**Hand-over after the visit to the vineyard and orchard supply group**

They want one-handed pruning shears for their own crews and for their shops. The crews prune live wood all day in winter, thousands of cuts each, in rain, mud and sap. Their present shears bruise the bark, work loose at the joint and are thrown away when the edge is gone. Volume is 100,000 a year.

What they ask for:

- Cuts live stems up to 25 mm, cleanly, with no crushed bark and no strip left hanging.
- Hand force at the middle of the grip is multiplied at least three times on a stem held 30 mm from the pivot.
- Nothing yields under a 250 N squeeze.
- Opens by itself. Closing it empty takes no more than 20 N at the middle of the grip.
- No more than 280 g.
- No more than 260 mm long when shut, to suit the belt holsters they already issue.
- Locks shut and unlocks with the thumb of the hand that holds it. The point must be covered while it is locked.
- A worn blade is changed in the field with a spanner and a screwdriver, and any spare fits any tool.
- Play in the joint can be taken up with the same tools, and must not come back through the setting working loose.
- Snips soft tying wire now and then without spoiling the main edge.
- Hangs on the 5 mm pegs in their tool stores.

The maker is a medium-sized hand tool factory. It has forging, machining, plastics moulding, presses, welding, heat treatment, grinding and surface finishing, in house or close by. Castings come from subcontractors, and fasteners, springs and bearings from catalogue suppliers.

The designer's answer:

**What the hand and the wood ask**

I take the middle of the grip as 110 mm from the pivot and let the hand slip out to 120 mm. The worst moment on each half is then 250 N × 0.12 m = 30 N·m. A stem 30 mm from the pivot meets up to 1,000 N, and the pivot carries that plus the hand's 250 N. All of it happens wet and sticky.

**1. Two edges that pass, on one pivot**

A blade closing on a flat anvil needs little precision, but it squeezes live bark against the anvil. I let a bevelled blade slide past a concave hook instead.

A geared or linked head would multiply the force further. The brief needs three times at 30 mm, which is a 90 mm lever, and 110 mm fits easily in 260 mm. One pivot gives 110/30 = 3.7 and leaves one joint to keep clean.

**2. How far to open**

The stroke is 41°. Blade edge and hook hollow are both arcs of 43 mm radius. Shut, their centres lie 6.2 mm apart, so the edge passes the hook by about 4 mm even at the point.

At 38° the open hollow would cradle a stem of only 23 mm. Each further degree adds about 0.7 mm there, but opening the handles for it would add 1.9 mm at the hand, where the span is already 114 mm. So the hook's jaw alone is turned down by 3° on its tang, clear of the catch's nose (23 + 3 × 0.7 = 25 mm). The open span stays 114 mm, and the shut grips come 6 mm closer, to 10 mm apart at their middle. The lugs and the heel's stop are set to the same 41°.

**3. A blade that comes off**

A blade with its own tang in the handle would be simplest, but a blunt edge would then scrap the handle. So a separate steel holder carries the finger handle, and the blade lies between holder and hook.

Driving the blade by flats on the pivot bolt loses. Flats 8.3 mm across on a 10 mm journal are only 5.6 mm long, so 30 N·m would load their ends with 5.4 kN. Two 5 mm dowels, 19.4 mm apart, take 30/0.0194 = 1,545 N each.

The dowels are about 0.03 mm tight in the holder and have 0.1 mm of play in the blade. The journal centres the blade, so small errors in hole spacing do not stop a spare from going on. The price is 0.3° of rock each way.

- **Blade:** 420 stainless, 2.8 mm, hardened to about 55 HRC. The edge is 25° for the first millimetre, with an 11° bevel behind it. A notch of 2.6 mm radius at the root takes wire.
- **Hook:** 420 stainless, 4.5 mm, hardened, with a 60° counter edge. Behind a 3.5 mm land its face lies 0.5 mm lower, so less of it rubs and sap has somewhere to go.
- **Holder:** 42CrMo4 strip, 4.76 mm, bought tough. Its fits and thread are cut after heat treatment, so no quench moves them.

**4. A joint that stays as set**

The bolt's 9.96 mm journal runs in 10 mm bores. Two flats key it to the holder, so it cannot turn with the hook. An M8 × 1 nut with a nylon collar sets the play.

A plate with a twelve-point hole goes over the nut, and an M4 screw clamps its tail to the holder. One position is 1/12 mm of thread. The tail's slot swings 7.5° each way, so the nut needs at most another 7.5°, or 0.02 mm, to meet the screw. Bolt, nut, plate and holder then move as one.

**5. Handles moulded round the steel**

Cast aluminium with the same walls would weigh twice as much as glass-filled polyamide (2.7 against 1.36 g/cm³). I mould PA6-GF30 over pierced tangs.

The tangs of holder and hook both reach 99 mm from the pivot. If the hook's ended at 50 mm, a full squeeze would leave about 40 MPa in the upper handle. That is near the fatigue strength of moist PA6-GF30, and the handle could crack in a squeezing hand and cut the palm. Beyond 99 mm the plastic alone carries only 250 N × 21 mm = 5,250 N·mm. Its section there is 13 mm deep with about 2,460 mm⁴, which gives 5,250 × 6.5/2,460 = 14 MPa. The longer tang is 7 mm wide in the grip and adds about 16 g. The pockets it crosses open on the other face and stop 3 mm above it.

When the tool shuts, a lug on each handle meets the other 20 to 26 mm from the pivot. A full squeeze puts 30/0.023 = 1,300 N there, so a shoulder of each tang stands behind its lug.

**6. Opening again**

A round-wire coil would do the travel, but twigs get between its turns. In a double volute spring, strip 9 mm wide advances only 3 mm a turn, so the turns overlap.

At 0.9 N/mm and 60 mm free length, it pushes with 10 N at 49 mm (open) and 33 N at 23.5 mm (shut). It is solid at 20 mm, so the lugs meet first. Each end sits over a moulded peg. A heel on the hook stops against the lower handle, so the spring cannot push the handles off its ends.

**7. Locking with one thumb**

A loop at the handle ends would need the other hand. A small catch on the lower handle swings 30° and puts its nose behind the hook's heel. The spring's 33 N × 38.5 mm = 1.27 N·m is held at 15.4 mm, so the nose takes 82 N, aimed through the catch's post. It therefore cannot throw the catch out.

A wave washer compressed by 0.8 mm at 29 N/mm presses with 23 N, and its friction holds the catch in either position.

**How each piece is made at 100,000 a year**

- **Blade and hook:** blanked with grinding stock, drilled or milled while soft, hardened, ground and blackened. Each has one basic thickness, and neither has a thread in hard steel.
- **Holder:** blanked, its bolt seat broached, then drilled, reamed and tapped from that seat, and black zinc plated.
- **Handles:** injection moulded over the steel. Pockets in the thumb-side face, and in the other face over the hook's tang, keep the walls near 4.6 mm. The upper one needs a side core over the hook's tang.
- **Catch:** injection moulded with draft.
- **Pivot bolt:** cold headed with its flats, thread rolled, hardened to class 10.9, journal ground, zinc plated.
- **Locking plate:** pierced and blanked from 1.21 mm strip, tumbled, zinc plated.

**Bought**

Two 5 m6 × 7 dowels, M8 × 1 nut, M4 × 6 screw, volute spring, wave washer, 3.2 × 9 × 0.8 washer and 2.9 × 9.5 thread-forming screw.

**Assembly**

1. Mould each handle over its steel.
2. Press the dowels flush into the holder and lay the blade on them.
3. Grease the hubs and lay the hook half on the blade.
4. Push the bolt through from the hook side and run the nut down until the blade rubs without shake.
5. Fit plate and lock screw. The plate covers part of each dowel's end.
6. Put catch, wave washer and plain washer on the post, and drive the screw.
7. Squeeze the spring to 39 mm and let it out over its pegs.
8. Try cutting, opening and locking.

**Check against the brief**

- **25 mm stems:** the opening is met, the hollow cradles 25 mm; a thicker stem touches only at the hook's tip and can slip out. Cutting live stems of 25 mm is to be tested.
- **Clean cut:** the edges overlap all along; bark to be tested.
- **Three times at 30 mm:** met, 3.7. A 25 mm stem lies about 54 mm out, where the ratio is only 2.0 and 250 N becomes 500 N. If the cut needs more, the grips must grow into the 27 mm of length still free.
- **250 N without yielding:** to be tested. I estimate 14 MPa in the upper handle and 380 MPa at the dowels' seats if both bear alike. One alone would see twice that, so the hole tolerances must make them share.
- **Opens by itself, 20 N to close:** not shown yet. The spring asks for 1.27/0.11 = 12 N, which leaves 8 N for friction. Near full opening, though, it gives only 10 N × 32 mm = 0.32 N·m, or 2.9 N at the hand. Friction in the clean joint must be measured, and the spring made stronger if it exceeds that. With sap in the joint, to be tested.
- **280 g:** met as drawn, about 268 g; to be weighed.
- **260 mm shut:** met, 233 mm over the corners.
- **Thumb lock, point covered:** met. The locked tool opens 1 to 1.5°, which moves the point less than 2 mm of its 4 mm overlap.
- **Blade change:** met for the tools: spring, screw, plate, nut and bolt come off. For any spare to fit, the holes of blade and holder may together stray only about 0.04 mm at each dowel; tolerances that keep to this after hardening are still to be set.
- **Play taken up and held:** met by the keyed bolt and the plate; wear to be tested.
- **Wire:** notch provided; to be tested.
- **5 mm pegs:** met, the eye is about 12 × 7 mm.
- **Rain and sap:** there is no seal, only grease and close faces; to be tested.
- **Thousands of cuts a day:** endurance is open. Fatigue of spring, dowels and handles has to be worked out for the crews' yearly count, then tested.

Weak spots still open:

- The open span of 114 mm suits large hands only; the group must say whether smaller hands need a second size.
- The shut grips stand 10 mm apart at their middle and 6 mm at their ends, so a fingertip that strays between them is nipped. The tangs lie close behind their inner faces, so the grips themselves must be set further apart, which widens the open span too; the trial with the crews must settle by how much.
- The lugs meet without a bumper; one must be added if the crews feel the blow.
- Spots about 6.5 mm thick in both handles may sink; if the first mouldings do, they must be cored.
- The side core leaves a blind slot in the upper handle's head that can collect dirt; it needs a plug or a drain, not in the model yet.

Live stems of 25 mm, the 114 mm span and the narrow gap between the shut grips are still to be tried with the crews, in their gloves.

design.py (build123d, millimetres) builds the pieces and their assembly, and ends with product, the parts list, where each made piece names the folder of its shop programs. Its other words: bodies: what moves as one, the first standing still; joins: how the copies of a body hold; joints: a tree, each at 0 in the pose drawn; after: joints that move first; holds_by: the pair that keeps a setting, or hand, or load; flexible: thin and springy; stops: copies that meet at the end of a range; springs: their two ends; order: each copy with the way it comes from, and how far; show: about six seconds of the product at work; stands: false if it is held, hung or bolted down; yearly: how many are made in a year; spec: the ratings, loads, sizes and flows of such a product.

FILE: design.py
"""The pivot is the z axis."""
import math
from functools import cache

from build123d import *


def polar(r, angle, at=(0, 0)):
    return at[0] + r * math.cos(math.radians(angle)), at[1] + r * math.sin(math.radians(angle))


STROKE = 41                                  # degrees from open to shut
DRAFT = 1.5

# The stack on the pivot, from the far face up
HANDLE_T = 19
HOOK_T, BLADE_T = 4.5, 2.8                   # ground from thicker strip
HOLDER_T, PLATE_T = 4.76, 1.21               # strip gauges
PARTING_Z, SHEAR_Z = HANDLE_T / 2, 8.5       # the handles' middle; the plane in which blade meets hook
HOOK_Z = SHEAR_Z - HOOK_T
HOLDER_Z = SHEAR_Z + BLADE_T
NUT_Z = HOLDER_Z + HOLDER_T
HUB_R = 14.5
BORE_D = 10

# Blade; outlines are corners (x, y, radius)
BLADE_BACK = [(0, HUB_R, 0), (0, -15, 0), (70, -15, 0), (70, 9, 0), (30, 11, 300)]
EDGE_AT, EDGE_R, TIP_R = (30.5, 30), 43, 0.8
BEVEL_W, BEVEL_ANGLE, EDGE_ANGLE = 13, 11, 25
BEVEL_FROM, BEVEL_TO = 245, 345              # degrees about EDGE_AT
NOTCH_AT, NOTCH_R = (13.5, -9.8), 2.6        # wire cutter

# Two dowels, pressed flush into the holder, turn the blade as a couple; the locking plate lies over half of each end
PINS_AT = [(9.5, 2), (-9.5, -2)]
PIN_D, PIN_L = 5, 7                          # tolerance m6
PIN_SEAT_D, PIN_HOLE_D = PIN_D - 0.02, PIN_D + 0.1    # tight in the holder; free in the blade, which the journal centres, so that any spare blade goes on

# Hook
HOOK_JAW = [(0, 0, 0), (-5.5, -18.2, 0), (30.5, -48.7, 46), (59.1, -37.2, 0), (56.9, -32, 0)]
HOLLOW_AT, HOLLOW_R, THROAT_R, HOOK_TIP_R = (45.5, 8.13), 43, 9, 1.8
LAND_W, RELIEF_CORNER = 3.5, 5
RELIEF_DEPTH = 0.5
COUNTER_ANGLE, COUNTER_TO = 60, 294          # the counter edge's bevel on the far side, and its end about HOLLOW_AT

# Tangs, with holes for the plastic to run through, and a shoulder each behind the handle's lug
HOOK_TANG = [(2, 14, 0), (-4, 16.5, 20), (-31.5, 38.5, 4), (-57, 27.5, 20), (-87.8, 45.2, 2.5), (-91.4, 39.2, 2.5),
             (-56.5, 19.3, 15), (-43.5, 22.5, 6), (-38, 26.5, 4), (-33, 26, 4), (-24.5, 22, 6), (-23.5, 12, 2.5), (-17, 8.5, 3), (-16, -6.5, 6)]
HOLDER_TANG = [(-14, 0, 0), (-14, -10, 2.5), (-23, -12, 2.5), (-20.5, -18, 8), (-22, -31, 8), (-40, -31.5, 20), (-60, -39.5, 60), (-86, -47.5, 2.5),
               (-84.5, -54, 2.5), (-58, -46, 60), (-36, -39.5, 25), (-21, -40.5, 6), (-1.5, -16.5, 8), (6, -12.5, 0)]
HOOK_KEYS_AT, HOLDER_KEY_AT, KEY_D = [(-17.5, 19), (-29.5, 31.5)], (-14.5, -17.5), 4

# Pivot bolt (class 10.9, M8 x 1), nut, locking plate and its screw
BOLT_D, BOLT_PITCH, BOLT_L = 8, 1, 23.5
HEAD_D, HEAD_H, END_PLAY = 16, 3, 0.05
JOURNAL_D, JOURNAL_L = BORE_D - 0.04, 7
NECK_AF, NECK_L, NECK_PLAY = 8.3, 10.8, 0.2  # the journal runs on into the holder, keyed by two flats that stay as headed
NUT_AF, NUT_TURN = 13, 46
RING_R, RING_PLAY, TAIL_W, WAIST_R = 9.5, 0.3, 8, 10
SCREW_R, SCREW_ANGLE, SCREW_D, SCREW_L = 12, 236, 4, 6
SLOT_W, SLOT_SWING = 4.3, 7.5                # under the screw's head

CATCH_AT, CATCH_Z, CATCH_T, CATCH_SWING = (-14, -23.5), 3.2, 4.8, 30
CATCH_HUB_R, CATCH_BORE = 5.3, 6.6
NOSE_ANGLE, NOSE_L, NOSE_W = -5, 12.5, 4
ARM_ANGLE, ARM_L, ARM_T = 152, 9.5, 2.5
PAD_FROM, PAD_TO, PAD_W, PAD_PROUD = 5.5, 18, 5, 3       # the button stands so far out of the handle's face
RIDGE_R, RIDGE_PITCH, RIDGE_L = 0.5, 1.8, 7              # two ridges, square to the thumb's push
LOCK_PLAY, HEEL_IN, HEEL_OUT = 0.3, 2.5, 3.8
RECESS = [(-17, -18, 1), (-20, -21, 3), (-20, -26, 3), (-16.5, -29.5, 3), (-13.5, -29.5, 2), (-7, -35, 0), (5, -16, 0)]
RECESS_Z, BOSS_R, STOP_L = SHEAR_Z + 0.3, 4.7, 14.5

# The catch turns on a post of the lower handle; a screw clamps a washer on the post's end, over the wave washer
POST_D, PILOT_D, POST_TAPER = CATCH_BORE - 0.2, 2.3, 0.06   # the taper is the draft of post and pilot hole
WAVE_D, WAVE_BORE, WAVE_H = 9, 6.8, 1.7      # as fitted; 2.5 free, so that it presses with 23 N
WASHER_D, WASHER_BORE, WASHER_T = 9, 3.2, 0.8            # ISO 7093, M3
CATCH_SCREW_D, CATCH_SCREW_L = 2.9, 9.5
POST_Z = CATCH_Z - WAVE_H

# Double volute spring of 0.9 N/mm, drawn as fitted. Free it is 60 long: 10 N open, 33 N shut at 23.5 long, solid at 20
SPRING_OUT, SPRING_ANGLE, SPRING_L = 32, 184, 49         # the line from seat to seat
SPRING_BOW = 10                                          # each seat leans by this angle, and bows it
SPRING_R, SPRING_STEP = 6, 0.42                          # outer turn; radial step a turn
BAND_W, BAND_TURNS, SEATED_TURNS, TURNS = 12, 1, 6.25, 7 # the rest of the last turn lies flat on the seat
STRIP_T, STRIP_W = 0.3, 9
SEAT_D, SPRING_PEG_D, SPRING_PEG_L = 8.5, 5, 5

# Handles: runs of (x, y, edge radius), anticlockwise
CORNER = 1.2
UPPER_LUG = 161                              # the two lugs meet when the tool is shut
LOWER_LUG = UPPER_LUG + STROKE
BROW, BACK_ANGLE = (-3.5, 22.5), 141
HORN = polar(36, BACK_ANGLE, BROW)
UPPER = [
    [(*HORN, 2.5), (-38.5, 39.5, 3.5), (-46, 36, 5), (-54, 34.5, 6), (-62, 35.5, 6), (-70, 38.5, 6), (-91, 50.5, 6), (-112.5, 59, 6), (-132, 60.5, 5), (-152.5, 60.5, 4)],
    [(-152.5, 60.5, 1.2), (-153.5, 53, 1.2), (-152.5, 44.5, 1.2)],
    [(-152.5, 44.5, 3), (-141, 46, 4), (-130, 46, 5), (-116, 44.5, 6), (-101.5, 39.5, 6), (-87, 33, 6), (-66, 20.5, 6), (-55, 16.5, 5.5), (-44, 15.5, 4.5)],
    [(-44, 15.5, 1.2), (-39, 22, 1.2), (-33.5, 23.5, 1.2), (-28, 19.5, 1.2), (-26.5, 15, 1.2), (*polar(30, UPPER_LUG), 1.2)],
    [(*polar(30, UPPER_LUG), 1), (*polar(20, UPPER_LUG), 1)],
    [(*polar(20, UPPER_LUG), 1), (*polar(20, 140), 1), (*polar(20, 120), 1), (-4, 19, 1)],
    [(-4, 19, 1), (*BROW, 1.2)],
    [(*BROW, 1.5), (*HORN, 1.5)],
]
LOWER = [
    [(-139, -69.5, 1.2), (-129.5, -81.5, 1.2)],
    [(-129.5, -81.5, 5), (-119, -69.5, 5.5), (-110, -64.5, 6), (-99.5, -62, 6), (-82, -58.5, 6), (-68, -54.5, 6), (-54, -49.5, 6), (-42, -45, 5.5), (-34.5, -43.5, 4.5), (-23, -47.5, 3)],
    [(-23, -47.5, 1.5), (0, -19.5, 1.5)],
    [(0, -19.5, 1), (*polar(18, 250), 1), (*polar(18, 225), 1), (-17, -8, 1)],
    [(-17, -8, 1), (*polar(20, LOWER_LUG), 1)],
    [(*polar(20, LOWER_LUG), 1), (*polar(26, LOWER_LUG), 1)],
    [(*polar(26, LOWER_LUG), 1), (-26, -12, 1)],
    [(-26, -12, 1.2), (-23.5, -18.5, 1.2), (-25.5, -24.5, 1.2), (-31, -28, 1.2), (-37.5, -26, 1.2)],
    [(-37.5, -26, 3.5), (-47.5, -30.5, 5), (-58, -34.5, 6), (-72, -39, 6), (-86, -43, 6), (-100, -46.5, 6), (-112, -51, 6), (-122.5, -57, 5.5), (-139, -69.5, 5)],
]
EYE = [(-149.5, 56.5, 3), (-149.5, 49.5, 3), (-143, 49, 15), (-136.5, 50.5, 0.6), (-141.5, 55.5, 9)]   # the hanging hole

# Pockets with rounded rims, in the far faces but for those over the hook's tang, keep the walls even; the grips' ribs stand at these fractions of the outer run
WALL, RIB, POCKET_R, FLOOR_R, RIM_R = 4.6, 3.6, 1.5, 0.7, 1.2
DEEP, SHALLOW = HANDLE_T - 3.2, HOLDER_Z - 3             # their floors: under the near face, and under the holder's tang
OVER = SHEAR_Z + 3 - HANDLE_T                            # negative: measured down from the near face, to a floor over the hook's tang
UPPER_RIBS, UPPER_FLOORS = (0.17, 0.265, 0.365, 0.48, 0.61, 0.74), [OVER] * 3 + [DEEP] * 2
LOWER_RIBS, LOWER_FLOORS = (0.02, 0.17, 0.31, 0.445, 0.6, 0.745, 0.885), [DEEP] * 3 + [SHALLOW] * 3
UPPER_POCKETS = [
    (DEEP, [(-138, 56), (-132.5, 50.5), (-122, 50), (-121.5, 55.5)]),
    (OVER, [(-49.5, 30), (-52, 20), (-47, 19.5), (-45.5, 22.5), (-46.5, 30.5)]),
    (OVER, [(-43, 31.5), (-42, 24.5), (-38, 27), (-39, 33.5)]),
]
LOWER_POCKETS = [
    (SHALLOW, [(-38, -30.5), (-35, -38.5), (-23.5, -42.5), (-16.5, -33.5), (-22.5, -30), (-30, -32)]),
]
LUG_CORE_AT, LUG_CORE_D = (-19.5, -12.5), 3
# A side core takes out the lump above the hook's tang: its sections (along, across, wide, high)
SIDE_CORE, SIDE_CORE_Z = [(14, -2.7, 17.5, 4.8), (35, -5.7, 10.5, 4.4), (49.5, -6.2, 8.5, 4)], (SHEAR_Z + HANDLE_T) / 2

SCREW_AT = polar(SCREW_R, SCREW_ANGLE)
ON_FLOOR = Pos(Z=PAD_PROUD + RIDGE_R)
ON_CATCH = Pos(*CATCH_AT)
ON_SPRING = Pos(*polar(SPRING_OUT, SPRING_ANGLE), PARTING_Z) * Rot(Z=SPRING_ANGLE - 90)
# The hook's heel: shut, it stands square to the locked nose; open, it rests on the lower handle
HEEL = [(Rot(Z=-STROKE) * ON_CATCH * Rot(Z=NOSE_ANGLE + CATCH_SWING) * Pos(NOSE_L + LOCK_PLAY, y)).position for y in (HEEL_IN, -HEEL_OUT)]
BOTTOM = (Align.CENTER, Align.CENTER, Align.MIN)
TOP = (Align.CENTER, Align.CENTER, Align.MAX)


def rounded(corners):
    """A face from corners (x, y, radius)."""
    with BuildSketch() as sketch:
        Polygon(*[c[:2] for c in corners], align=None)
        for *at, radius in corners:
            if radius:
                fillet(sketch.vertices().sort_by_distance(at)[0], radius)
    face = sketch.face()
    return face if face.normal_at().Z > 0 else -face


def round_off(sketch, radius, *places):
    for at in places:
        fillet(sketch.vertices().sort_by_distance(at)[0], radius)


def drafted(face, top, bottom=-1):
    """The face at height top, widening downward by the draft."""
    rim = face.outer_wire()
    wide = rim.offset_2d((top - bottom) * math.tan(math.radians(DRAFT)), Kind.INTERSECTION)
    return Solid.make_loft([Pos(Z=bottom) * wide, Pos(Z=top) * rim], ruled=True)


# ---------------------------------------------------------------- jaws

def blade_outline(stock=0):
    with BuildSketch() as sketch:
        add(rounded(BLADE_BACK))
        with Locations(EDGE_AT):
            Circle(EDGE_R + stock, mode=Mode.INTERSECT)
        Circle(HUB_R)
        with Locations(NOTCH_AT):
            Circle(NOTCH_R, mode=Mode.SUBTRACT)
        with Locations(Rot(Z=SCREW_ANGLE) * Pos(HUB_R, 0)):   # room for the lock screw's tip
            SlotCenterToCenter(2 * (HUB_R - SCREW_R), SCREW_D + 1, mode=Mode.SUBTRACT)
        round_off(sketch, TIP_R, BLADE_BACK[3][:2], *(polar(HUB_R, SCREW_ANGLE + side * 10) for side in (1, -1)))
    return sketch.face()


def bevels():
    """The wide bevel and the edge: radius at which each meets the flat back, and angle."""
    return [(EDGE_R - BEVEL_W + BLADE_T / math.tan(math.radians(BEVEL_ANGLE)), BEVEL_ANGLE), (EDGE_R, EDGE_ANGLE)]


def make_blade():
    with BuildPart() as blade:
        extrude(blade_outline(), BLADE_T)
        for radius, angle in bevels():
            with BuildSketch(Plane(EDGE_AT, x_dir=polar(1, BEVEL_FROM), z_dir=polar(1, BEVEL_FROM - 90))):
                slope = math.tan(math.radians(angle))
                Polygon((radius + 1, -slope), (radius + 1, BLADE_T + 1), (radius - (BLADE_T + 1) / slope, BLADE_T + 1), align=None)
            revolve(axis=Axis((*EDGE_AT, 0), (0, 0, 1)), revolution_arc=BEVEL_TO - BEVEL_FROM, mode=Mode.SUBTRACT)
        Hole(BORE_D / 2)
        with Locations(*PINS_AT):
            Hole(PIN_HOLE_D / 2)
    return blade.part


def hook_outline(stock=0):
    with BuildSketch() as sketch:
        add(rounded(HOOK_JAW))
        with Locations(HOLLOW_AT):
            Circle(HOLLOW_R - stock, mode=Mode.SUBTRACT)
        Circle(HUB_R)
        add(rounded([*HOOK_TANG, (HEEL[0].X, HEEL[0].Y, 0.8), (HEEL[1].X, HEEL[1].Y, 1), HOOK_JAW[1], HOOK_JAW[0]]))
        round_off(sketch, THROAT_R - stock, polar(HUB_R, -58))
        round_off(sketch, HOOK_TIP_R, HOOK_JAW[3][:2], HOOK_JAW[4][:2])
    return sketch.face()


def relief_outline():
    """The hook's face lies lower behind its land, so that only the land rubs the blade."""
    with BuildSketch() as sketch:
        with Locations((-20, -HUB_R)):
            Rectangle(90, 40, align=(Align.MIN, Align.MAX))
        with Locations(HOLLOW_AT):
            Circle(HOLLOW_R + LAND_W, mode=Mode.SUBTRACT)
        round_off(sketch, RELIEF_CORNER, (0, -HUB_R))
    return sketch.face()


def counter_edge():
    """Throat and hollow, from near the hub out past the tip: centre, radius, first and last angle."""
    throat = hook_outline().edges().filter_by(GeomType.CIRCLE).filter_by(lambda edge: abs(edge.radius - THROAT_R) < 0.01)[0].arc_center
    start, turn = (math.degrees(math.atan2(way.Y, way.X)) % 360 for way in (-throat, throat - Vector(HOLLOW_AT)))
    return [((throat.X, throat.Y), THROAT_R, start + 15, turn), (HOLLOW_AT, HOLLOW_R, turn, COUNTER_TO)]


@cache
def make_hook():
    lean = 1 / math.tan(math.radians(COUNTER_ANGLE))
    with BuildPart() as hook:
        extrude(hook_outline(), HOOK_T)
        extrude(Pos(Z=HOOK_T) * relief_outline(), -RELIEF_DEPTH, mode=Mode.SUBTRACT)
        for at, radius, start, end in counter_edge():
            with BuildSketch(Plane(at, x_dir=polar(1, start), z_dir=polar(1, start - 90))):
                Polygon((radius - lean, HOOK_T + 1), (radius - lean, -1), (radius + (HOOK_T + 1) * lean, -1), align=None)
            revolve(axis=Axis((*at, 0), (0, 0, 1)), revolution_arc=end - start, mode=Mode.SUBTRACT)
        Hole(BORE_D / 2)
        with Locations(*HOOK_KEYS_AT):
            Hole(KEY_D / 2)
    return hook.part


def holder_outline():
    with BuildSketch() as sketch:
        Circle(HUB_R)
        add(rounded(HOLDER_TANG))
    return sketch.face()


def neck_hole(stock=0):
    """Round where the cut bears on it, with a flat at each side."""
    with BuildSketch() as sketch:
        Circle(BORE_D / 2 - stock)
        Rectangle(NECK_AF - 2 * stock, 2 * BORE_D, mode=Mode.INTERSECT)
    return sketch.face()


@cache
def make_blade_holder():
    with BuildPart() as holder:
        extrude(holder_outline(), HOLDER_T)
        extrude(neck_hole(), HOLDER_T, mode=Mode.SUBTRACT)
        for places, d in (([SCREW_AT], SCREW_D), ([HOLDER_KEY_AT], KEY_D), (PINS_AT, PIN_SEAT_D)):
            with Locations(*places):
                Hole(d / 2)
    return holder.part


def make_drive_pin():
    with BuildPart() as pin:
        Cylinder(PIN_D / 2, PIN_L, align=TOP)
        chamfer(pin.edges().filter_by(GeomType.CIRCLE), 0.3)
    return pin.part


# ---------------------------------------------------------------- spring

def make_spring():
    """A wide band with a cone growing out of each side; it lies along x and bows towards +y."""
    bow = math.radians(SPRING_BOW)
    bow_r = SPRING_L / 2 / math.sin(bow)
    cone = bow_r * bow

    def section(turn):
        outer = BAND_W / 2 + (cone - BAND_W / 2) * turn / SEATED_TURNS
        inner, outer = (outer - STRIP_W) * (turn > BAND_TURNS), min(outer, cone)
        corners = []
        for along, side in ((inner, -1), (outer, -1), (outer, 1), (inner, 1)):
            z, y = polar(SPRING_R - SPRING_STEP * turn + side * STRIP_T / 2, 360 * turn)
            corners.append(((bow_r + y) * math.sin(along / bow_r), (bow_r + y) * math.cos(along / bow_r) - bow_r * math.cos(bow), z))
        return Wire.make_polygon(corners)

    with BuildPart() as spring:
        for first, last in ((0, BAND_TURNS), (BAND_TURNS, SEATED_TURNS), (SEATED_TURNS, TURNS)):
            add(Solid.make_loft([section(k / 12) for k in range(round(12 * first), round(12 * last) + 1)]))
        mirror(about=Plane.YZ)
    return spring.part


def spring_seat(side):
    """Where the upper (1) or lower (-1) end bears; z points into the spring."""
    return ON_SPRING * Rot(Y=90 - 90 * side) * Pos(SPRING_L / 2, 0) * Rot(Z=-SPRING_BOW) * Rot(Y=-90)


# ---------------------------------------------------------------- handles

def curve(run):
    return Edge.make_spline([Vector(p[0], p[1]) for p in run])


def inset(runs):
    """The runs moved inward by their edge radii, mitred at the corners."""
    inward = [[curve(run).tangent_at(Vector(p[0], p[1])).rotate(Axis.Z, 90) for p in run] for run in runs]
    moved = [[tuple(Vector(x, y) + n * r) for (x, y, r), n in zip(run, ns)] for run, ns in zip(runs, inward)]
    for k, run in enumerate(runs):
        a, b, ra, rb = inward[k - 1][-1], inward[k][0], runs[k - 1][-1][2], run[0][2]
        moved[k - 1][-1] = moved[k][0] = tuple(Vector(*run[0][:2]) + (b * ra - a * rb).cross(Vector(0, 0, 1)) / a.cross(b).Z)
    return moved


def stations(runs, corner):
    """Points along each run and round each corner."""
    curves, out = [curve(run) for run in runs], []
    for run, edge, after in zip(runs, curves, curves[1:] + curves[:1]):
        cut, next_cut, count = min(corner / edge.length, 0.35), min(corner / after.length, 0.35), 3 * len(run)
        out.append([edge @ (cut + (1 - 2 * cut) * k / count) for k in range(count + 1)])
        out.append([Edge.make_bezier(out[-1][-1], edge @ 1, after @ next_cut) @ (k / 4) for k in range(5)])
    return out


def sculpted(runs):
    """A handle's solid: drafted walls from the parting, rolled over into the two flat faces."""
    half = PARTING_Z

    def point(rim, flat, angle):
        reach = (flat - rim).length
        high, draft = min(reach * 1.1, half - 1), min(DRAFT, 0.6 * reach)   # less at tight edges, so that the lugs bear broadly
        wall = rim + (flat - rim).normalized() * (half - high) * math.tan(math.radians(draft))
        if angle is None:
            return rim
        return wall + (flat - wall) * (1 - math.cos(angle)) + Vector(0, 0, half - high * (1 - math.sin(angle)))

    pairs = list(zip(stations(runs, CORNER), stations(inset(runs), CORNER / 2)))
    rings = [Wire([Edge.make_spline([point(p, q, angle) for p, q in zip(*pair)], parameters=list(range(len(pair[0])))) for pair in pairs])
             for angle in (None, *(k * math.pi / 8 for k in range(5)))]
    faces = [*Shell.make_loft(rings[:2], ruled=True).faces(), *Shell.make_loft(rings[1:]).faces(), Face(rings[-1])]
    return Pos(Z=half) * Solid(Shell(faces + [face.mirror(Plane.XY) for face in faces])).fix()


def pockets(outer, inner, ribs, depths, others):
    """Pockets between the grip's two walls, from rib to rib, and those of head and tail."""
    outer, inner = curve(outer), curve(inner)
    floors, gap = [(z, rounded([(*p, 1.2) for p in corners])) for z, corners in others], RIB / 2 / outer.length
    for start, end, depth in zip(ribs, ribs[1:], depths):
        rims = [outer @ t for t in (start + gap, (start + end) / 2, end - gap)]
        across = [inner.closest_points(p)[0] - p for p in rims]
        near = [p + v.normalized() * WALL for p, v in zip(rims, across)]
        far = [p + v - v.normalized() * WALL for p, v in zip(rims, across)]
        with BuildSketch() as floor:
            with BuildLine():
                ThreePointArc(*near)
                Line(near[2], far[2])
                ThreePointArc(*far[::-1])
                Line(far[0], near[0])
            make_face()
            fillet(floor.vertices(), POCKET_R)
        floors.append((depth, floor.face()))
    cores = [drafted(face, abs(z)) for z, face in floors]
    cores = [core.fillet(FLOOR_R, core.faces().sort_by(Axis.Z)[-1].edges()) for core in cores]
    return [core.mirror(Plane.XY.offset(PARTING_Z)) if z < 0 else core for core, (z, _) in zip(cores, floors)]


def spring_peg():
    with BuildPart() as peg:
        with BuildSketch(Plane.XZ):
            add(rounded([(0, -3, 0), (SEAT_D / 2, -3, 0), (SEAT_D / 2, -0.05, 0), (SPRING_PEG_D / 2, 0.1, 0), (SPRING_PEG_D / 2 - 0.7, SPRING_PEG_L, 1), (0, SPRING_PEG_L + 0.3, 0)]))
        revolve(axis=Axis.Z)
    return peg.part


def upper_pockets():
    return pockets(UPPER[0], UPPER[2], UPPER_RIBS, UPPER_FLOORS, UPPER_POCKETS)

def lower_pockets():
    return pockets(LOWER[1], LOWER[-1], LOWER_RIBS, LOWER_FLOORS, LOWER_POCKETS)


def pocketed(runs, cores):
    with BuildPart() as handle:
        add(sculpted(runs))
        for core in cores:
            add(core, mode=Mode.SUBTRACT)
            fillet(handle.edges(Select.NEW), RIM_R)
    return handle.part


def side_core():
    with BuildPart() as core:
        for along, across, wide, high in SIDE_CORE:
            with BuildSketch(Plane((along, across, SIDE_CORE_Z), x_dir=(0, 1, 0), z_dir=(1, 0, 0))):
                RectangleRounded(wide, high, 1)
        loft(ruled=True)
        fillet(core.faces().sort_by(Axis.X)[-1].edges(), FLOOR_R)
    return Rot(Z=BACK_ANGLE) * core.part

def catch_recess():
    """Deep where heel, nose and hub move, shallow over the arm, so that a web backs the lug; its walls are their stops."""
    heel_stop = [HEEL[0] + (HEEL[1] - HEEL[0]) * f for f in (-0.3, 1.15)]
    arm_stops = [(ON_CATCH * Rot(Z=ARM_ANGLE + swing) * Pos(x, side * PAD_W / 2)).position
                 for swing, x, side in ((0, 2, -1), (0, STOP_L, -1), (CATCH_SWING, STOP_L, 1), (CATCH_SWING, 2, 1))]
    with BuildPart() as recess:
        add(drafted(rounded([(p.X, p.Y, r) for p, r in zip(heel_stop, (0, 0.5))] + RECESS), RECESS_Z))
        add(drafted(rounded([(p.X, p.Y, 0) for p in arm_stops]), CATCH_Z + ARM_T + 0.3))
        with Locations((*CATCH_AT, CATCH_Z + CATCH_T)):
            Cylinder(BOSS_R, RECESS_Z, align=BOTTOM, mode=Mode.SUBTRACT)
            Cone(POST_D / 2 - POST_TAPER, POST_D / 2, CATCH_Z + CATCH_T - POST_Z, align=TOP, mode=Mode.SUBTRACT)
        with Locations(CATCH_AT):
            Cone(PILOT_D / 2 + POST_TAPER, PILOT_D / 2 - POST_TAPER, HOLDER_Z, align=BOTTOM)
    return recess.part


def make_upper_handle():
    with BuildPart() as handle:
        add(pocketed(UPPER, upper_pockets()))
        add(spring_seat(1) * spring_peg())
        add(side_core(), mode=Mode.SUBTRACT)
        extrude(Pos(Z=PARTING_Z) * rounded(EYE), PARTING_Z + 1, both=True, taper=-DRAFT, mode=Mode.SUBTRACT)
        add(Pos(Z=HOOK_Z) * make_hook(), mode=Mode.SUBTRACT)
    return handle.part


def make_lower_handle():
    with BuildPart() as handle:
        add(pocketed(LOWER, lower_pockets()))
        add(spring_seat(-1) * spring_peg())
        add([catch_recess(), drafted(Pos(*LUG_CORE_AT) * Face(Wire.make_circle(LUG_CORE_D / 2)), SHALLOW)], mode=Mode.SUBTRACT)
        add(Pos(Z=HOLDER_Z) * make_blade_holder(), mode=Mode.SUBTRACT)
    return handle.part


# ---------------------------------------------------------------- catch

def make_catch():
    """Hub and nose, a thin arm, and the thumb button that stands out of the far face."""
    pad_h = CATCH_Z + PAD_PROUD
    with BuildPart() as catch:
        with BuildSketch(mode=Mode.PRIVATE) as lever:
            Circle(CATCH_HUB_R)
            add(rounded([(0, NOSE_W / 2, 0), (0, -NOSE_W / 2, 0), (NOSE_L, -NOSE_W / 2, 2.3), (NOSE_L, NOSE_W / 2, 0.8)]), rotation=NOSE_ANGLE)
            fillet([v for v in lever.vertices() if abs(Vector(v).length - CATCH_HUB_R) < 0.01], 1.5)
        add(drafted(lever.face(), CATCH_T, 0))
        arm = Plane.XY.rotated((0, 0, ARM_ANGLE))
        with BuildSketch(arm):
            RectangleRounded(ARM_L, PAD_W, 1, align=(Align.MIN, Align.CENTER))
        extrude(amount=ARM_T)
        with BuildSketch(arm):
            add(rounded([(PAD_FROM, PAD_W / 2, 1), (PAD_FROM, -PAD_W / 2, 1), (PAD_TO, -PAD_W / 2, 2.3), (PAD_TO, PAD_W / 2, 2.3)]))
        extrude(amount=-pad_h, taper=1)
        fillet(catch.faces().sort_by(Axis.Z)[0].edges(), 0.7)
        with Locations([arm * Pos((PAD_FROM + PAD_TO) / 2, side * RIDGE_PITCH / 2, -pad_h) for side in (1, -1)]):
            Cylinder(RIDGE_R, RIDGE_L, rotation=(0, 90, 0))
        Hole(CATCH_BORE / 2)
    return catch.part


def make_wave_washer():
    with BuildPart() as washer:
        Cylinder(WAVE_D / 2, WAVE_H, align=BOTTOM)
        Hole(WAVE_BORE / 2)
    return washer.part


def make_catch_washer():
    with BuildPart() as washer:
        Cylinder(WASHER_D / 2, WASHER_T, align=BOTTOM)
        Hole(WASHER_BORE / 2)
    return washer.part


def cross_screw(d, length, head_d, head_h):
    """A pan head with a cross recess."""
    with BuildPart() as screw:
        Cylinder(head_d / 2, head_h, align=BOTTOM)
        fillet(screw.edges().sort_by(Axis.Z)[-1], 0.58 * head_h)
        Cylinder(d / 2, length, align=TOP)
        for plane in (Plane.XZ, Plane.YZ):
            with BuildSketch(plane):
                Polygon((-0.55 * d, head_h), (-0.15 * d, head_h / 4), (0.15 * d, head_h / 4), (0.55 * d, head_h), align=None)
            extrude(amount=d / 8, both=True, mode=Mode.SUBTRACT)
    return screw.part


def make_catch_screw():
    """Thread-forming, 2.9 x 9.5."""
    return cross_screw(CATCH_SCREW_D, CATCH_SCREW_L, 5.5, 2.4)


# ---------------------------------------------------------------- pivot

def pivot_bolt_profile(journal_d=JOURNAL_D, rolled=True):
    """Head, journal with its lead-in, and thread with a run-out of one pitch; or the blank that this is rolled from."""
    r, journal, blank = HEAD_D / 2, journal_d / 2, (BOLT_D - 0.65 * BOLT_PITCH) / 2
    crest, start = BOLT_D / 2 if rolled else blank, -NECK_L - BOLT_PITCH
    return [(0, HEAD_H), (r - 1.5, HEAD_H), (r, HEAD_H - 1), (r, 0), (journal, 0), (journal, 0.4 - NECK_L), (journal - 0.4, -NECK_L), (blank, -NECK_L),
            (blank, start), (crest, start - 0.1), (crest, 0.8 - BOLT_L), (BOLT_D / 2 - 0.8, -BOLT_L), (0, -BOLT_L)]


def make_pivot_bolt():
    with BuildPart() as bolt:
        with BuildSketch(Plane.XZ):
            Polygon(*pivot_bolt_profile(), align=None)
        revolve(axis=Axis.Z)
        with BuildSketch(Plane.XY.offset(-JOURNAL_L)):
            Circle(BORE_D)
            Rectangle(NECK_AF - NECK_PLAY, 2 * BORE_D, mode=Mode.SUBTRACT)
        extrude(amount=JOURNAL_L - NECK_L, mode=Mode.SUBTRACT)
    return bolt.part


def make_pivot_nut():
    """ISO 10512, M8 x 1 with a nylon collar."""
    with BuildPart() as nut:
        with BuildSketch(Plane.XZ):
            Polygon((4, 0), (6.5, 0), (7.5, 0.8), (7.5, 6), (6.5, 6.8), (6.1, 6.8), (6.1, 8.3), (5.2, 9.2), (4, 9.2), align=None)
        revolve(axis=Axis.Z)
        with BuildSketch():
            RegularPolygon(NUT_AF / 2, 6, major_radius=False)
        extrude(amount=10, mode=Mode.INTERSECT)
    return nut.part


def locking_plate_outline():
    with BuildSketch() as sketch:
        arc = Edge.make_circle(SCREW_R, start_angle=SCREW_ANGLE - SLOT_SWING, end_angle=SCREW_ANGLE + SLOT_SWING)
        Circle(RING_R)
        SlotArc(arc, TAIL_W)
        round_off(sketch, WAIST_R, *(polar(RING_R, SCREW_ANGLE + side * 25) for side in (1, -1)))
        SlotArc(arc, SLOT_W, mode=Mode.SUBTRACT)
        for turn in (0, 30):   # twelve points for a 13 mm hexagon (ISO 272)
            RegularPolygon((NUT_AF + RING_PLAY) / 2, 6, major_radius=False, rotation=NUT_TURN + turn, mode=Mode.SUBTRACT)
        fillet([v for v in sketch.vertices() if Vector(v).length < RING_R - 1], 0.6)
    return sketch.face()


def make_locking_plate():
    with BuildPart() as plate:
        extrude(locking_plate_outline(), PLATE_T)
    return plate.part


def make_lock_screw():
    """ISO 7045 M4 x 6."""
    return cross_screw(SCREW_D, SCREW_L, 8, 3.1)


if __name__ == "__main__":
    assembly = Compound(children=[
        ON_FLOOR * Pos(Z=HOLDER_Z) * make_blade_holder(),  # Blade holder-1
        ON_FLOOR * make_lower_handle(),  # Lower handle-1
        *[ON_FLOOR * Pos(*at, NUT_Z) * make_drive_pin() for at in PINS_AT],  # Drive pin
        ON_FLOOR * Pos(Z=SHEAR_Z) * make_blade(),  # Blade-1
        ON_FLOOR * Pos(Z=HOOK_Z) * make_hook(),  # Hook-1
        ON_FLOOR * make_upper_handle(),  # Upper handle-1
        ON_FLOOR * Pos(Z=HOOK_Z - END_PLAY) * Rot(X=180) * make_pivot_bolt(),  # Pivot bolt-1
        ON_FLOOR * Pos(Z=NUT_Z) * Rot(Z=NUT_TURN) * make_pivot_nut(),  # Pivot nut-1
        ON_FLOOR * Pos(Z=NUT_Z) * make_locking_plate(),  # Locking plate-1
        ON_FLOOR * Pos(*SCREW_AT, NUT_Z + PLATE_T) * Rot(Z=20) * make_lock_screw(),  # Lock screw-1
        ON_FLOOR * Pos(*CATCH_AT, CATCH_Z) * make_catch(),  # Catch-1
        ON_FLOOR * Pos(*CATCH_AT, POST_Z) * make_wave_washer(),  # Wave washer-1
        ON_FLOOR * Pos(*CATCH_AT, POST_Z - WASHER_T) * make_catch_washer(),  # Catch washer-1
        ON_FLOOR * Pos(*CATCH_AT, POST_Z - WASHER_T) * Rot(X=180) * make_catch_screw(),  # Catch screw-1
        ON_FLOOR * ON_SPRING * make_spring(),  # Spring-1
    ])

UP, DOWN = [0, 0, 1], [0, 0, -1]
GRIP = "#3a343a plastic"
product = {
    "name": "Bypass pruner",
    "yearly": 100000,
    "pieces": {
        "Blade holder": {"folder": "blade_holder", "material": "alloy steel 42CrMo4", "finish": "blackened steel",
                         "threads": [{"male": False, "d": SCREW_D, "pitch": 0.7, "from": [*SCREW_AT, 0], "to": [*SCREW_AT, HOLDER_T]}]},
        "Lower handle": {"folder": "lower_handle", "material": "PA6-GF30", "finish": GRIP},
        "Drive pin": {"bought": "hardened stainless dowel pin 5 m6 x 7", "material": "stainless steel 420", "finish": "blackened steel", "grams": 1},
        "Blade": {"folder": "blade", "material": "stainless steel 420", "finish": "blackened steel"},
        "Hook": {"folder": "hook", "material": "stainless steel 420", "finish": "blackened steel"},
        "Upper handle": {"folder": "upper_handle", "material": "PA6-GF30", "finish": GRIP},
        "Pivot bolt": {"folder": "pivot_bolt", "material": "bolt steel 23MnB4", "finish": "zinc steel",
                       "threads": [{"male": True, "d": BOLT_D, "pitch": BOLT_PITCH, "from": [0, 0, -NECK_L - BOLT_PITCH], "to": [0, 0, -BOLT_L]}]},
        "Pivot nut": {"bought": "ISO10512 M8x1 self-locking nylon-insert nut", "material": "cold-heading steel C10C", "finish": "zinc steel", "grams": 5.5,
                      "threads": [{"male": False, "d": BOLT_D, "pitch": BOLT_PITCH, "from": [0, 0, 0], "to": [0, 0, 6.8]}]},
        "Locking plate": {"folder": "locking_plate", "material": "steel DC01", "finish": "zinc steel"},
        "Lock screw": {"bought": "ISO7045 M4x6"},
        "Catch": {"folder": "catch", "material": "PA6-GF30", "finish": "black plastic"},
        "Wave washer": {"bought": "three-turn wave spring washer 6.8 x 9, free height 2.5, 29 N/mm",
                        "material": "stainless spring steel 301", "finish": "stainless steel", "grams": 0.1},
        "Catch washer": {"bought": "ISO 7093 large washer, 3.2 x 9 x 0.8", "material": "steel DC01", "finish": "zinc steel", "grams": 0.35},
        "Catch screw": {"bought": "TAPPING 2.9x9.5"},
        "Spring": {"bought": "double volute spring for secateurs, 12 x 60, free length 60, 0.9 N/mm",
                   "material": "stainless spring steel 301", "finish": "stainless steel", "grams": 8, "flexible": True},
    },
    "bodies": {"blade side": ["Blade holder-1"], "hook side": ["Hook-1", "Upper handle-1"], "catch": ["Catch-1"]},
    "joins": [["Lower handle-1", "Blade holder-1", "overmould"], ["Upper handle-1", "Hook-1", "overmould"],
              ["Drive pin-1", "Blade holder-1", "press"], ["Drive pin-2", "Blade holder-1", "press"]],
    "joints": [
        {"name": "squeeze", "type": "hinge", "on": "blade side", "moves": "hook side", "at": list((ON_FLOOR * Pos(Z=SHEAR_Z)).position), "axis": UP, "range": [0, STROKE]},
        {"name": "lock", "type": "hinge", "on": "blade side", "moves": "catch", "at": list((ON_FLOOR * Pos(*CATCH_AT, CATCH_Z)).position), "axis": UP, "range": [0, CATCH_SWING],
         "after": {"squeeze": STROKE}, "holds_by": ["Wave washer-1", "Catch-1"]},
    ],
    "stops": [
        {"joint": "squeeze", "at": 0, "between": ["Hook-1", "Lower handle-1"]},
        {"joint": "squeeze", "at": STROKE, "between": ["Upper handle-1", "Lower handle-1"]},
        {"joint": "lock", "at": 0, "between": ["Catch-1", "Lower handle-1"]},
        {"joint": "lock", "at": CATCH_SWING, "between": ["Catch-1", "Lower handle-1"]},
    ],
    "springs": [{"copy": "Spring-1", "from": ["blade side", list((ON_FLOOR * spring_seat(-1)).position)],
                 "to": ["hook side", list((ON_FLOOR * spring_seat(1)).position)]}],
    "order": [
        {"put": ["Blade holder-1"]},
        {"put": ["Lower handle-1"], "from": UP, "travel": 20},
        {"put": ["Drive pin-1", "Drive pin-2"], "from": UP, "travel": 15},
        {"put": ["Blade-1"], "from": DOWN, "travel": 20},
        {"group": "hook half", "steps": [{"put": ["Hook-1"]}, {"put": ["Upper handle-1"], "from": UP, "travel": 20}]},
        {"put": ["@hook half"], "from": DOWN, "travel": 25},
        {"put": ["Pivot bolt-1"], "from": DOWN, "travel": 30},
        {"put": ["Pivot nut-1"], "from": UP, "travel": 15},
        {"put": ["Locking plate-1"], "from": UP, "travel": 15},
        {"put": ["Lock screw-1"], "from": UP, "travel": 15},
        {"put": ["Catch-1"], "from": DOWN, "travel": 15},
        {"put": ["Wave washer-1"], "from": DOWN, "travel": 10},
        {"put": ["Catch washer-1"], "from": DOWN, "travel": 10},
        {"put": ["Catch screw-1"], "from": DOWN, "travel": 20},
        {"put": ["Spring-1"], "from": UP, "travel": 20},   # it is squeezed to 39 mm, and let out over its two pegs
    ],
    "show": [   # once the hand lets go, the locked tool opens 1 degree, until the heel rests on the catch
        {"move": {"squeeze": STROKE}, "seconds": 1}, {"move": {"squeeze": 0}, "seconds": 0.8}, {"move": {"squeeze": STROKE}, "seconds": 1},
        {"move": {"lock": CATCH_SWING}, "seconds": 1}, {"move": {"lock": 0}, "seconds": 1}, {"move": {"squeeze": 0}, "seconds": 1},
    ],
    "stands": False,   # it is worked in the hand, and hung by its eye
    "spec": {"size": [221, 141, 31], "grams": 268, "loads": [{"joint": "squeeze", "newtons": 250}]},
}
